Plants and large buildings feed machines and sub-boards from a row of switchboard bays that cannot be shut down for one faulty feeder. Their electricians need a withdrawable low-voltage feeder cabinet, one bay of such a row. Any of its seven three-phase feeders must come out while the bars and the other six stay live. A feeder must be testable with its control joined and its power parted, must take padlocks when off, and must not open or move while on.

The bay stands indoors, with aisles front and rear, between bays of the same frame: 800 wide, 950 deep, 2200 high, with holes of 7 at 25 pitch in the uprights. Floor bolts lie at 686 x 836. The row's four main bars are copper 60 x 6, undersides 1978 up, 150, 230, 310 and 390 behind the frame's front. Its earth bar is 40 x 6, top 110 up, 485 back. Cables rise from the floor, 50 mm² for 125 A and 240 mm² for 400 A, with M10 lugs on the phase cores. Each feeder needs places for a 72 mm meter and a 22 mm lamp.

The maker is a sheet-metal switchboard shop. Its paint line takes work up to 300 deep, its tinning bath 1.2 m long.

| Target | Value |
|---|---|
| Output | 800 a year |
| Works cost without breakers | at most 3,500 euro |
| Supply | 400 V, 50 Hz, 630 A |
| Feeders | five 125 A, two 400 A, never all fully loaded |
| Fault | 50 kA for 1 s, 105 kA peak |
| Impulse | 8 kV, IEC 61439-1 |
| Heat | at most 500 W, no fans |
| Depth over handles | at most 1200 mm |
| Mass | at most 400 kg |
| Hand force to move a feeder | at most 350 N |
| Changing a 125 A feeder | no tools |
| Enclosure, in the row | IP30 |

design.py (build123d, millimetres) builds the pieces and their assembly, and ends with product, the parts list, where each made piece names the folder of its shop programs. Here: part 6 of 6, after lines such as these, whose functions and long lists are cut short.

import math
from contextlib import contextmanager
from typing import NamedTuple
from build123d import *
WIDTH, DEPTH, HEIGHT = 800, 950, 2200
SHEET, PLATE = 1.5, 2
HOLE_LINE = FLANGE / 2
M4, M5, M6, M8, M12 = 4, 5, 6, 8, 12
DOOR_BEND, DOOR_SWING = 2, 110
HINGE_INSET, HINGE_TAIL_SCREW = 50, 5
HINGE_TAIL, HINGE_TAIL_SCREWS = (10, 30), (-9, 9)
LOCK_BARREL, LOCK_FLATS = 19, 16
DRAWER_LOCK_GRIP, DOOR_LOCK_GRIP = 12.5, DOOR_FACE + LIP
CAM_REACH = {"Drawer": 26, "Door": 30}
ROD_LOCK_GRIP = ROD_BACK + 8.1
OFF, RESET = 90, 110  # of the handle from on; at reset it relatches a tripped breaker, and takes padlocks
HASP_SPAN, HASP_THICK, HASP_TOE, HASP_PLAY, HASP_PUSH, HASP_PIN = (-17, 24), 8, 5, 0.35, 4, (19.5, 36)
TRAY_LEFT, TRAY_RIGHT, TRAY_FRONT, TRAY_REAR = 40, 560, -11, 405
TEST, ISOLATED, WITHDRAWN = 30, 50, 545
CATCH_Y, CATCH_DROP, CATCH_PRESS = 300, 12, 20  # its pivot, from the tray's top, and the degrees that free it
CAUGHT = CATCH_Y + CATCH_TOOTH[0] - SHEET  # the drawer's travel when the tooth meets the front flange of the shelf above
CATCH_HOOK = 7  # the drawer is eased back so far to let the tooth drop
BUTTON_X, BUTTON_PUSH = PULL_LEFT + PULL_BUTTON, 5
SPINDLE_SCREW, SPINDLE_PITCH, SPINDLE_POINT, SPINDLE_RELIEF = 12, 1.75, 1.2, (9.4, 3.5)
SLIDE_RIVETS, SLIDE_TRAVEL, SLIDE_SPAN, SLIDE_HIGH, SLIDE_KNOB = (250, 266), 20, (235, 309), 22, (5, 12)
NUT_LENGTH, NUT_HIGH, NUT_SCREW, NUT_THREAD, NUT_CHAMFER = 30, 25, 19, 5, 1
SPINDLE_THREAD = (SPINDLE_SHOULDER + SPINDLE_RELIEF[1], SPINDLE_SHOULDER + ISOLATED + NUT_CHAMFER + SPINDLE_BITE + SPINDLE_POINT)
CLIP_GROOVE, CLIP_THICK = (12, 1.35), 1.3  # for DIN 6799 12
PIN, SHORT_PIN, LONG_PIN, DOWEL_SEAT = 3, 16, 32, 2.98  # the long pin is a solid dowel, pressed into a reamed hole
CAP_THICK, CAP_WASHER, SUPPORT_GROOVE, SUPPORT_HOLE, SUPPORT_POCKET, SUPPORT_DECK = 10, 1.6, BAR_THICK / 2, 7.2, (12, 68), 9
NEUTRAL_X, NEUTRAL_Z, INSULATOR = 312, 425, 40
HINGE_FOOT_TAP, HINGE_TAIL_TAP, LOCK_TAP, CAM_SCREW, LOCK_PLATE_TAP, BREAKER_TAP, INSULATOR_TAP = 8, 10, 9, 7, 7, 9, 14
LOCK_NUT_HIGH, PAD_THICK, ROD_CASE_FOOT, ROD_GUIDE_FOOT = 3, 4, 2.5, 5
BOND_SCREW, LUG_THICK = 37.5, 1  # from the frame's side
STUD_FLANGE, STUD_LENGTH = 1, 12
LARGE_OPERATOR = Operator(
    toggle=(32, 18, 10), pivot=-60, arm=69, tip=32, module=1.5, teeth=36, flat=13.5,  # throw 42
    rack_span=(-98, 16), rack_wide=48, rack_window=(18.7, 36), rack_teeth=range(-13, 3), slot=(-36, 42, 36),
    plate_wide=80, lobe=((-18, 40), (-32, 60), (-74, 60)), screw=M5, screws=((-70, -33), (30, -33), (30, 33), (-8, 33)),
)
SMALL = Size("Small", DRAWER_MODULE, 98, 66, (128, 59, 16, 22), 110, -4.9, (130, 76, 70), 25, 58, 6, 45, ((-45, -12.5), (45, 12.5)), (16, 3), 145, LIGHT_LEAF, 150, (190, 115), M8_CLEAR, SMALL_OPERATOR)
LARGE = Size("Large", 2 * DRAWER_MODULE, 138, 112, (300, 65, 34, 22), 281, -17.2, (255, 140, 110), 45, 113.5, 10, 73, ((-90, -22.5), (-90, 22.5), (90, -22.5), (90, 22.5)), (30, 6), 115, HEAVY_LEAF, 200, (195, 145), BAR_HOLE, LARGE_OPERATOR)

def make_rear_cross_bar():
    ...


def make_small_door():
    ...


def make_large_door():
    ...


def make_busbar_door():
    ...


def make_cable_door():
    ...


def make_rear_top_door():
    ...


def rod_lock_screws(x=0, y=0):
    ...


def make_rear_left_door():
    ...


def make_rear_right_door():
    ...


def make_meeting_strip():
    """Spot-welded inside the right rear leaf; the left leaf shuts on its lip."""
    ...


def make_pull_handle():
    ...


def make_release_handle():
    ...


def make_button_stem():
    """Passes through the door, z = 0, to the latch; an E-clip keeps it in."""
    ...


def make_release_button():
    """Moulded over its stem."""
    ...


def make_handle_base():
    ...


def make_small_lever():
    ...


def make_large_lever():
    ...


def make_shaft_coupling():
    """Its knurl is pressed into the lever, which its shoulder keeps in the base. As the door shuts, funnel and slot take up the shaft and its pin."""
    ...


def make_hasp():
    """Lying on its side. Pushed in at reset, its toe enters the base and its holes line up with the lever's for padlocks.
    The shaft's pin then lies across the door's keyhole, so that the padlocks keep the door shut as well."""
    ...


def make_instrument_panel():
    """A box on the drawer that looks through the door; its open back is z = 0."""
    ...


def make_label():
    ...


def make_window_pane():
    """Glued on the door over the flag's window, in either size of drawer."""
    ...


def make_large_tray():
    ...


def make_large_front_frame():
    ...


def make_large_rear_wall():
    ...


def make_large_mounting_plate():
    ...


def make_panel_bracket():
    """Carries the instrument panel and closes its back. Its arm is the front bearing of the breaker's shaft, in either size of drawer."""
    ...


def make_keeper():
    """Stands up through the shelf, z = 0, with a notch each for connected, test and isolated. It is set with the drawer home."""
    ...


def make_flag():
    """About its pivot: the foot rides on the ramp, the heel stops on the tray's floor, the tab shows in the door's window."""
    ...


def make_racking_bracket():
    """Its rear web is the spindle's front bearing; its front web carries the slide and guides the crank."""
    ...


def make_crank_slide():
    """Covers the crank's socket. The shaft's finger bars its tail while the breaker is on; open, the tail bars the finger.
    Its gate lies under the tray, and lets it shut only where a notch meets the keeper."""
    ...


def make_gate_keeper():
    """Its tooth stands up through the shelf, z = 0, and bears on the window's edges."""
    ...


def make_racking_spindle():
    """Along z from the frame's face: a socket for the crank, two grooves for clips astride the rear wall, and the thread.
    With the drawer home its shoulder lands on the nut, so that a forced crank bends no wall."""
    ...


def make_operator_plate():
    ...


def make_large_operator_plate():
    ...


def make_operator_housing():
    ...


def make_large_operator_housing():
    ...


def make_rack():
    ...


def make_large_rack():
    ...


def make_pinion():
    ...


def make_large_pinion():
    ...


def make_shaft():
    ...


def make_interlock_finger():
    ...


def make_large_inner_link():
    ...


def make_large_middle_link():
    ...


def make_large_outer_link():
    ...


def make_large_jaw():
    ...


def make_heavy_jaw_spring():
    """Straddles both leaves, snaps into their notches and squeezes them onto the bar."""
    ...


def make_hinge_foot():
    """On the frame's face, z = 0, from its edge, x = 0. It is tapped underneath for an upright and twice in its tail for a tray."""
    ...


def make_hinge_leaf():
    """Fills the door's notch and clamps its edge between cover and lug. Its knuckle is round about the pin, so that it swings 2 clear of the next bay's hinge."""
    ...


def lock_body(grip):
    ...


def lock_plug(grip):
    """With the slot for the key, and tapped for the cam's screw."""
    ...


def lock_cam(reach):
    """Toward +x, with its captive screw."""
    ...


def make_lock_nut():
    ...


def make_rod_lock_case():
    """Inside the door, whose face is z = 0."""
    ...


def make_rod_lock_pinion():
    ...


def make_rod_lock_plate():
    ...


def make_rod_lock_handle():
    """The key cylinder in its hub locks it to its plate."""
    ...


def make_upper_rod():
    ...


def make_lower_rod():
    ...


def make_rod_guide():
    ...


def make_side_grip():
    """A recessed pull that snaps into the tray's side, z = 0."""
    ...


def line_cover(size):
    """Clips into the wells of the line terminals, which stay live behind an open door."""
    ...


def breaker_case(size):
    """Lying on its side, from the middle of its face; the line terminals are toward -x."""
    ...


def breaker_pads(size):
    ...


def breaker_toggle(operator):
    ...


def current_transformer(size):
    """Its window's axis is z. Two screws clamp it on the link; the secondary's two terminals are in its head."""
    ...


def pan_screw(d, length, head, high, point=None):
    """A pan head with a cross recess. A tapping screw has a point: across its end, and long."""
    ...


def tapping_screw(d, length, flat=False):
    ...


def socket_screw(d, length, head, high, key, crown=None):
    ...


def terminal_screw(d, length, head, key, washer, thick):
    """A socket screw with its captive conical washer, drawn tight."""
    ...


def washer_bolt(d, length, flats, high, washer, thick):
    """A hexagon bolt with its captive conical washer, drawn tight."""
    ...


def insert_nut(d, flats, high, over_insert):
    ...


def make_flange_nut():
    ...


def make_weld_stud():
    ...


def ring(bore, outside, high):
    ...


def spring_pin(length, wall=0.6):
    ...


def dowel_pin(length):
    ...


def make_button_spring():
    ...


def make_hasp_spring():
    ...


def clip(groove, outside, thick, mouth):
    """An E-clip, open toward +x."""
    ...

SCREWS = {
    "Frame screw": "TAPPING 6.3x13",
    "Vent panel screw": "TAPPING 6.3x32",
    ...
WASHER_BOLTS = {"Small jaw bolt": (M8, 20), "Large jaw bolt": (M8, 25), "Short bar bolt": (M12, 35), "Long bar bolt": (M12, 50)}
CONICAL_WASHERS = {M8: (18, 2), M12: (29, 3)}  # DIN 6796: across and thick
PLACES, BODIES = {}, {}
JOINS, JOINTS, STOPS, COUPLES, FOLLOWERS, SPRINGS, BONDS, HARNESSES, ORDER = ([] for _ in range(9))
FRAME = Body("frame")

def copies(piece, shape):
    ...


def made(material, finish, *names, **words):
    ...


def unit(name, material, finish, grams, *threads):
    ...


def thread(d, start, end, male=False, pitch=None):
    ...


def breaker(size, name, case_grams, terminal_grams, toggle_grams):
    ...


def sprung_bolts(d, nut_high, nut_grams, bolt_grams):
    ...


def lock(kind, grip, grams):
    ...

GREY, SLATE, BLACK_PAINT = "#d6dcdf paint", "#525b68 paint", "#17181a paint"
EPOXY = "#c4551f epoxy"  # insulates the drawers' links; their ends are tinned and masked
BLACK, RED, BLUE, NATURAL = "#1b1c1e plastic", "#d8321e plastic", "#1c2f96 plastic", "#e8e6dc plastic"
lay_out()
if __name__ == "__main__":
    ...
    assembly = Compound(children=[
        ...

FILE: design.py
        *copies("Small flag", make_flag()),  # Small flag
        *copies("Operator plate", make_operator_plate()),  # Operator plate
        *copies("Rack", make_rack()),  # Rack
        *copies("Pinion", make_pinion()),  # Pinion
        *copies("Operator housing", make_operator_housing()),  # Operator housing
        *copies("Pan screw M4", pan_screw(4, 10, 8, 3.1)),  # Pan screw M4
        *copies("Shaft", make_shaft()),  # Shaft
        *copies("Interlock finger", make_interlock_finger()),  # Interlock finger
        *copies("Short pin", spring_pin(SHORT_PIN)),  # Short pin
        *copies("Panel bracket", make_panel_bracket()),  # Panel bracket
        *copies("Instrument panel", make_instrument_panel()),  # Instrument panel
        *copies("Small door", make_small_door()),  # Small door
        *copies("Hinge foot", make_hinge_foot()),  # Hinge foot
        *copies("Hinge leaf", make_hinge_leaf()),  # Hinge leaf
        *copies("Release handle", make_release_handle()),  # Release handle
        *copies("Pull screw", tapping_screw(4.2, 25)),  # Pull screw
        *copies("Pull handle", make_pull_handle()),  # Pull handle
        *copies("Label", make_label()),  # Label
        *copies("Window pane", make_window_pane()),  # Window pane
        *copies("Drawer lock body", lock_body(DRAWER_LOCK_GRIP)),  # Drawer lock body
        *copies("Drawer lock plug", lock_plug(DRAWER_LOCK_GRIP)),  # Drawer lock plug
        *copies("Lock nut", make_lock_nut()),  # Lock nut
        *copies("Hinge screw", socket_screw(4, 8, 7.6, 2.2, 2.5, 3.1)),  # Hinge screw
        *copies("Hinge tail screw", socket_screw(4, 12, 7.6, 2.2, 2.5, 3.1)),  # Hinge tail screw
        *copies("Drawer lock cam", lock_cam(CAM_REACH["Drawer"])),  # Drawer lock cam
        *copies("Long pin", dowel_pin(LONG_PIN)),  # Long pin
        *copies("Handle base", make_handle_base()),  # Handle base
        *copies("Small lever", make_small_lever()),  # Small lever
        *copies("Shaft coupling", make_shaft_coupling()),  # Shaft coupling
        *copies("Hasp spring", make_hasp_spring()),  # Hasp spring
        *copies("Hasp", make_hasp()),  # Hasp
        *copies("Hasp pin", spring_pin(SHORT_PIN, 0.25)),  # Hasp pin
        *copies("Button spring", make_button_spring()),  # Button spring
        *copies("Button stem", make_button_stem()),  # Button stem
        *copies("Release button", make_release_button()),  # Release button
        *copies("Button clip", clip(5, 11, 0.7, 4.1)),  # Button clip
        *copies("Keeper", make_keeper()),  # Keeper
        *copies("Large tray", make_large_tray()),  # Large tray
        *copies("Large front frame", make_large_front_frame()),  # Large front frame
        *copies("Side grip", make_side_grip()),  # Side grip
        *copies("Large mounting plate", make_large_mounting_plate()),  # Large mounting plate
        *copies("Large breaker toggle", breaker_toggle(LARGE_OPERATOR)),  # Large breaker toggle
        *copies("Large breaker case", breaker_case(LARGE)),  # Large breaker case
        *copies("Large breaker terminals", breaker_pads(LARGE)),  # Large breaker terminals
        *copies("Large inner link", make_large_inner_link()),  # Large inner link
        *copies("Large middle link", make_large_middle_link()),  # Large middle link
        *copies("Large outer link", make_large_outer_link()),  # Large outer link
        *copies("Large terminal screw", terminal_screw(10, 20, 16, 8, 23, 2.5)),  # Large terminal screw
        *copies("Large line cover", line_cover(LARGE)),  # Large line cover
        *copies("Large transformer", current_transformer(LARGE)),  # Large transformer
        *copies("Large rear wall", make_large_rear_wall()),  # Large rear wall
        *copies("Heavy jaw spring", make_heavy_jaw_spring()),  # Heavy jaw spring
        *copies("Large jaw", make_large_jaw()),  # Large jaw
        *copies("Large jaw bolt", washer_bolt(*WASHER_BOLTS["Large jaw bolt"], 13, 5.3, *CONICAL_WASHERS[M8])),  # Large jaw bolt
        *copies("Racking bracket", make_racking_bracket()),  # Racking bracket
        *copies("Crank slide", make_crank_slide()),  # Crank slide
        *copies("Racking spindle", make_racking_spindle()),  # Racking spindle
        *copies("Spindle clip", clip(CLIP_GROOVE[0], 23, CLIP_THICK, 10.4)),  # Spindle clip
        *copies("Large flag", make_flag()),  # Large flag
        *copies("Large operator plate", make_large_operator_plate()),  # Large operator plate
        *copies("Large rack", make_large_rack()),  # Large rack
        *copies("Large pinion", make_large_pinion()),  # Large pinion
        *copies("Large operator housing", make_large_operator_housing()),  # Large operator housing
        *copies("Operator screw", pan_screw(5, 12, 9.5, 3.7)),  # Operator screw
        *copies("Large door", make_large_door()),  # Large door
        *copies("Large lever", make_large_lever()),  # Large lever
        *copies("Gate keeper", make_gate_keeper()),  # Gate keeper
        *copies("Busbar door", make_busbar_door()),  # Busbar door
        *copies("Earth stud", make_weld_stud()),  # Earth stud
        *copies("Door lock body", lock_body(DOOR_LOCK_GRIP)),  # Door lock body
        *copies("Door lock plug", lock_plug(DOOR_LOCK_GRIP)),  # Door lock plug
        *copies("Door lock cam", lock_cam(CAM_REACH["Door"])),  # Door lock cam
        *copies("Cable door", make_cable_door()),  # Cable door
        *copies("Rear right door", make_rear_right_door()),  # Rear right door
        *copies("Meeting strip", make_meeting_strip()),  # Meeting strip
        *copies("Rear left door", make_rear_left_door()),  # Rear left door
        *copies("Guide stud", ring(0, 4, 12)),  # Guide stud
        *copies("Rod lock case", make_rod_lock_case()),  # Rod lock case
        *copies("Rod lock pinion", make_rod_lock_pinion()),  # Rod lock pinion
        *copies("Upper rod", make_upper_rod()),  # Upper rod
        *copies("Lower rod", make_lower_rod()),  # Lower rod
        *copies("Rod guide", make_rod_guide()),  # Rod guide
        *copies("Nut M4", insert_nut(4, 7, 3.2, 5)),  # Nut M4
        *copies("Rod lock plate", make_rod_lock_plate()),  # Rod lock plate
        *copies("Rod lock handle", make_rod_lock_handle()),  # Rod lock handle
        *copies("Rear cross bar", make_rear_cross_bar()),  # Rear cross bar
        *copies("Rear top door", make_rear_top_door()),  # Rear top door
        *copies("Earth nut", make_flange_nut()),  # Earth nut
    ])

    hinge, rod_lock, rod_handle = "external cabinet hinge 38, edge clamp, 110 degrees", "rack and pinion rod lock with two rods 8", "cabinet lever handle with key cylinder and detent, square 7, on its plate"
    product = {
        "name": "Withdrawable low-voltage feeder cabinet, 630 A",
        "yearly": 800,
        "pieces": {
            **made("steel DC01", GREY, "Corner upright", "Middle upright", "Divider", "Depth rail", "Inner rail", "Roof stub", "Base rail", "Top rail", "Short slotted rail", "Long slotted rail"),
            **made("steel DC01", GREY, "Roof", "Small door", "Large door", "Busbar door", "Cable door", "Rear top door", "Rear left door", "Rear right door", "Meeting strip"),
            **made("steel DC01", SLATE, "Header", "Vent panel"),
            **made("steel DC01", BLACK_PAINT, "Panel bracket", "Racking bracket", "Crank slide"),
            **made("steel DC01", "#4f8199 paint", "Small flag", folder="flag"),
            **made("steel DC01", "#a8464c paint", "Large flag", folder="flag"),
            **made("galvanised steel DX51D", "zinc steel", "Gusset", "Cleat", "Connector", "Fishplate", "Front cross bar", "Rear cross bar", "Front floor plate", "Middle floor plate", "Rear floor plate"),
            **made("galvanised steel DX51D", "zinc steel", "Shelf", "Left guide", "Right guide", "Back wall", "Side wall", "Top barrier", "Cable barrier", "Shield bracket", "Earth bracket"),
            **made("galvanised steel DX51D", "zinc steel", "Small tray", "Large tray", "Small front frame", "Large front frame", "Small rear wall", "Large rear wall"),
            **made("galvanised steel DX51D", "zinc steel", "Tie", "Small mounting plate", "Large mounting plate", "Shutter cam", "Pivot bracket", "Latch bracket", "Latch", "Drop catch", "Operator plate", "Large operator plate"),
            **made("mild steel S235", "zinc steel", "Interlock finger", "Keeper", "Gate keeper"),
            **made("structural steel S355", "zinc steel", "Rack", "Large rack", "Shaft"),
            **made("mild steel S235", GREY, "Lifting block"),
            **made("free-cutting steel 11SMnPb30", "zinc steel", "Vent panel spacer", "Button stem", "Shaft coupling"),
            **made("steel C45", "zinc steel", "Pinion", "Large pinion"),
            **made("steel C45", "zinc steel", "Racking spindle", threads=[thread(SPINDLE_SCREW, *((0, 0, z) for z in SPINDLE_THREAD), True)]),
            **made("brass C360", "brass", "Racking nut", threads=[thread(SPINDLE_SCREW, (0, 0, 0), (0, 0, NUT_LENGTH))]),
            **made("cold-heading steel C10C", "zinc steel", "Roller axle", "Pivot rivet", set=True),
            **made("spring steel", "blackened steel", "Shutter spring", "Button spring", "Hasp spring"),
            **made("spring steel", "blackened steel", "Heavy jaw spring", flexible=True),
            **made("copper CuCr1Zr", "silver", "Small jaw", "Large jaw", "Earth jaw"),
            **made("copper", "tin", "Main bar", "Long bus link", "Middle bus link", "Short bus link", "Bus spacer", "Earth bar"),
            **made("copper", "tin", "Riser", "Neutral riser", "Earth riser"),  # from bar that is sold tinned
            **made("copper", "silver", "Terminal blade"),
            **made("copper", EPOXY, "Small inner link", "Small middle link", "Small outer link", "Large inner link", "Large middle link", "Large outer link"),
            **made("PA6-GF30", BLACK, "Pull handle", "Release handle", "Handle base", "Small lever", "Large lever", "Operator housing", "Large operator housing"),
            **made("PA6-GF30 V0", BLACK, "Plug housing", "Socket housing"),
            **made("PA6-GF30", RED, "Hasp", "Release button"),
            **made("ABS V0", BLACK, "Instrument panel"),
            **made("acrylic", BLUE, "Label"),
            **made("acetal (POM)", NATURAL, "Roller"),
            **made("acetal (POM)", NATURAL, "Ramp", "Glide", set=True),
            **made("PC V0", "#b9bdc0 plastic", "Riser duct", "Shutter guide"),
            **made("PC V0", "clear", "Window pane", "Busbar shield", "Lock shield", "Busbar hood", "Terminal cover", "Upper lug cover", "Lower lug cover", "Jaw shroud"),
            **made("PC V0", RED, "Shutter"),
            **made("BMC", "#8a2f22 plastic", "Bar support", "Bar cap", "Link comb", "Riser comb", "Riser foot"),
            **made("G10 laminate", "#b9c48a plastic", "Bar comb"),
            **breaker(SMALL, "moulded-case breaker 3-pole 125 A 50 kA, with alarm contact", 612, 44, 6),
            **breaker(LARGE, "moulded-case breaker 3-pole 400 A 50 kA, with alarm contact", 3513, 161, 52),
            **lock("Drawer", DRAWER_LOCK_GRIP, 32),
            **lock("Door", DOOR_LOCK_GRIP, 56),
            "Lock nut": unit("lock nut M19 x 1", "zinc", "zinc steel", 3, thread(LOCK_BARREL, (0, 0, -SHEET), (0, 0, -SHEET - LOCK_NUT_HIGH), pitch=1)),
            "Hinge foot": unit(hinge, "zinc", BLACK_PAINT, 60, thread(M4, (HOLE_LINE, 0, 0), (HOLE_LINE, 0, HINGE_FOOT_TAP)), *(thread(M4, (TRAY_LEFT, y, HINGE_TAIL_SCREW), (TRAY_LEFT - HINGE_TAIL_TAP, y, HINGE_TAIL_SCREW)) for y in HINGE_TAIL_SCREWS)),
            "Hinge leaf": unit(hinge, "zinc", BLACK_PAINT, 50),
            "Rod lock case": unit(rod_lock, "PA6-GF30", BLACK, 70),
            "Rod lock pinion": unit(rod_lock, "zinc", "zinc", 25),
            "Upper rod": unit(rod_lock, "mild steel S235", "zinc steel", 335),
            "Lower rod": unit(rod_lock, "mild steel S235", "zinc steel", 345),
            "Rod lock plate": unit(rod_handle, "zinc", BLACK_PAINT, 150, *(thread(M4, (x, y, 0), (x, y, LOCK_PLATE_TAP)) for x, y in rod_lock_screws())),
            "Rod lock handle": unit(rod_handle, "zinc", BLACK_PAINT, 140, thread(M5, (0, 0, -ROD_LOCK_GRIP), (0, 0, LOCK_TAP - ROD_LOCK_GRIP))),
            "Rod guide": unit("guide for lock rod 8", "PA6", BLACK, 20),
            "Side grip": unit("snap-in recessed pull 90 x 50", "ABS", BLACK, 16),
            "Small line cover": unit("clip-on terminal cover for moulded-case breaker 3-pole 125 A", "PC V0", BLACK, 13),
            "Large line cover": unit("clip-on terminal cover for moulded-case breaker 3-pole 400 A", "PC V0", BLACK, 42),
            "Small transformer": unit("current transformer 125/5, window 32 x 12, with bar clamp", "PC V0 with iron and copper", BLACK, 277),
            "Large transformer": unit("current transformer 400/5, window 32 x 12, with bar clamp", "PC V0 with iron and copper", BLACK, 277),
            "Control plug": unit("drawer control plug, 10 ways, 400 V 10 A, floating snap-in", "PA6-GF30", "#3a3c40 plastic", 70),
            "Control socket": unit("drawer control socket, 10 ways, 400 V 10 A, floating snap-in", "PA6-GF30", "#3a3c40 plastic", 65),
            "Bus terminal": unit("screw terminal block, 4 ways, 4 mm2, 450 V 24 A, for panel mounting", "PA6 V0 with brass", NATURAL, 26),
            "Earth stud": unit("weld stud M6 x 12, ISO 13918 PT, steel 4.8, copper plated", "mild steel S235", "copper plated steel", 2.29, thread(M6, (0, 0, STUD_FLANGE + LUG_THICK), (0, 0, STUD_LENGTH), True)),
            "Earth nut": unit("serrated flange nut M6, class 8, zinc plated, DIN 6923", "mild steel S235", "zinc steel", 3.8, thread(M6, (0, 0, 0), (0, 0, 6))),
            "Insulator": unit("busbar insulator 40 high M8", "BMC", "#8a2f22 plastic", 79, thread(M8, (0, 0, 0), (0, 0, INSULATOR_TAP)), thread(M8, (0, 0, INSULATOR), (0, 0, INSULATOR - INSULATOR_TAP))),
            **sprung_bolts(M8, 6.8, 8, {"Small jaw bolt": 16, "Large jaw bolt": 18}),
            **sprung_bolts(M12, 10.8, 27, {"Short bar bolt": 58, "Long bar bolt": 70}),
            "Clamp screw": unit("socket screw M6 x 65 with captive washer, ISO 10644", "bolt steel 23MnB4", "zinc steel", 18, thread(M6, (0, 0, CAP_WASHER - 41), (0, 0, CAP_WASHER - 65), True)),
            **{piece: {"bought": name} for piece, name in SCREWS.items()},
            "Base screw": unit("pan head tapping screw DIN 7981 ST6.3 x 9.5 F, flat end", "case-hardening steel 16MnCr5", "zinc steel", 5, thread(6.3, (0, 0, 0), (0, 0, -9.5), True, -1.8)),
            "Small terminal screw": unit("socket screw M6 x 12 with captive conical washer, DIN 6900-5", "bolt steel 23MnB4", "zinc steel", 7, thread(M6, (0, 0, 0), (0, 0, -10.5), True)),
            "Large terminal screw": unit("socket screw M10 x 20 with captive conical washer, DIN 6900-5", "bolt steel 23MnB4", "zinc steel", 32, thread(10, (0, 0, 0), (0, 0, -17.5), True)),
            "Cross bar washer": {"bought": "ISO7089 M4"},
            "Nut M4": {"bought": "ISO10511 M4"},
            "Nut M6": {"bought": "ISO7040 M6"},
            "Guide stud": {"bought": "STUD M4x12"},
            "Stub rivet": {"bought": "RIVET 5x4"},
            "Short pin": unit("slotted spring pin ISO 8752 3 x 16, heavy duty, 6.32 kN", "spring steel", "oiled spring steel", 0.53) | {"flexible": True},
            "Long pin": unit("hardened dowel pin 3 m6 x 32, steel, DIN 6325", "bearing steel 100Cr6", "oiled steel", 1.77),
            "Hasp pin": unit("slotted spring pin ISO 13337 3 x 16, light duty, 3.5 kN", "spring steel", "oiled spring steel", 0.26) | {"flexible": True},  # soft enough for the nylon lever
            "Button clip": {"bought": "DIN6799 5"},
            "Spindle clip": {"bought": "DIN6799 12"},
        },
        "bodies": BODIES,
        "joins": JOINS,
        "joints": JOINTS,
        "stops": STOPS,
        "couples": COUPLES,
        "followers": FOLLOWERS,
        "springs": SPRINGS,
        # Supply: 400 V, 50 Hz, 630 A from the next bay into the main bars, and by links and risers to each drawer's incoming jaws.
        # Feeders: five of 125 A and two of 400 A, through breaker and outgoing jaws to the terminal blades.
        # Metering: a 5 A transformer on each feeder's middle phase, by its lead to the drawer's instrument panel, closed there until an ammeter is fitted.
        # Control: 230 V, fused 6 A in the incoming bay, from the bus terminal to way 1 of each socket; a tripped breaker returns it by way 2
        # to that bay's alarm relay. Way 3 is live while the breaker has not tripped, and way 4 is the neutral: a lamp goes between them.
        # Earth: earth bar, riser, back wall and frame; each drawer by its earth jaw on the riser, each door of the frame by its lead.
        # The drawers' doors carry nothing electric, and are earthed through their metal hinges on masked seats.
        "harnesses": HARNESSES,
        "order": ORDER,
        "show": [
            {"move": {"handle 1": RESET, "handle 3": OFF, "handle 6": OFF, "busbar lock": 90, "cable lock 1": 90, "cable lock 2": 90, "rod lock": 90, "rear top lock": 90}, "seconds": 1},
            {"move": {"hasp 1": HASP_PUSH, "button 3": BUTTON_PUSH, "crank slide 6": SLIDE_TRAVEL}, "seconds": 0.5},
            {"move": {"drawer 3": CAUGHT, "drawer 6": ISOLATED, "rear left door": DOOR_SWING}, "seconds": 2},
            {"move": {"drawer 3": CAUGHT - CATCH_HOOK, "lock 6a": 90}, "seconds": 0.3},
            {"move": {"catch 3": CATCH_PRESS, "lock 6b": 90}, "seconds": 0.3},
            {"move": {"drawer 3": 300, "door 6": 100, "cable door": 100, "busbar door": 100, "rear right door": 100, "rear top door": 100}, "seconds": 2},
        ],
        "spec": {
            "size": [WIDTH, None, HEIGHT],
            "grams": 300000,
            "volts": 400,
            "amps": 630,
            "hz": 50,
            "ka": 50,
            "bil_kv": 8,
            "watts_lost": 450,
            "cooling": "natural air",
            "ip": "IP30",  # the finished board's rating; this bay has open sides, unsealed doors, open crank slots and empty meter holes
            "swap": {"pull": [0, -1, 0], "grip": "Release handle-1", "release": "button 1", "live": True, "tools": False},  # the two large drawers need a crank
            "mates": [
                ["Main bar-1", "bar end 60"],
                ["Earth bar-1", "bar end 40"],
                ["Terminal blade-1", "lug M10"],
                ["Instrument panel-1", "cutout 72"],
                ["Instrument panel-1", "22 mm hole"],
                ["Middle floor plate-1", "gland hole M50"],
            ],
        },
    }
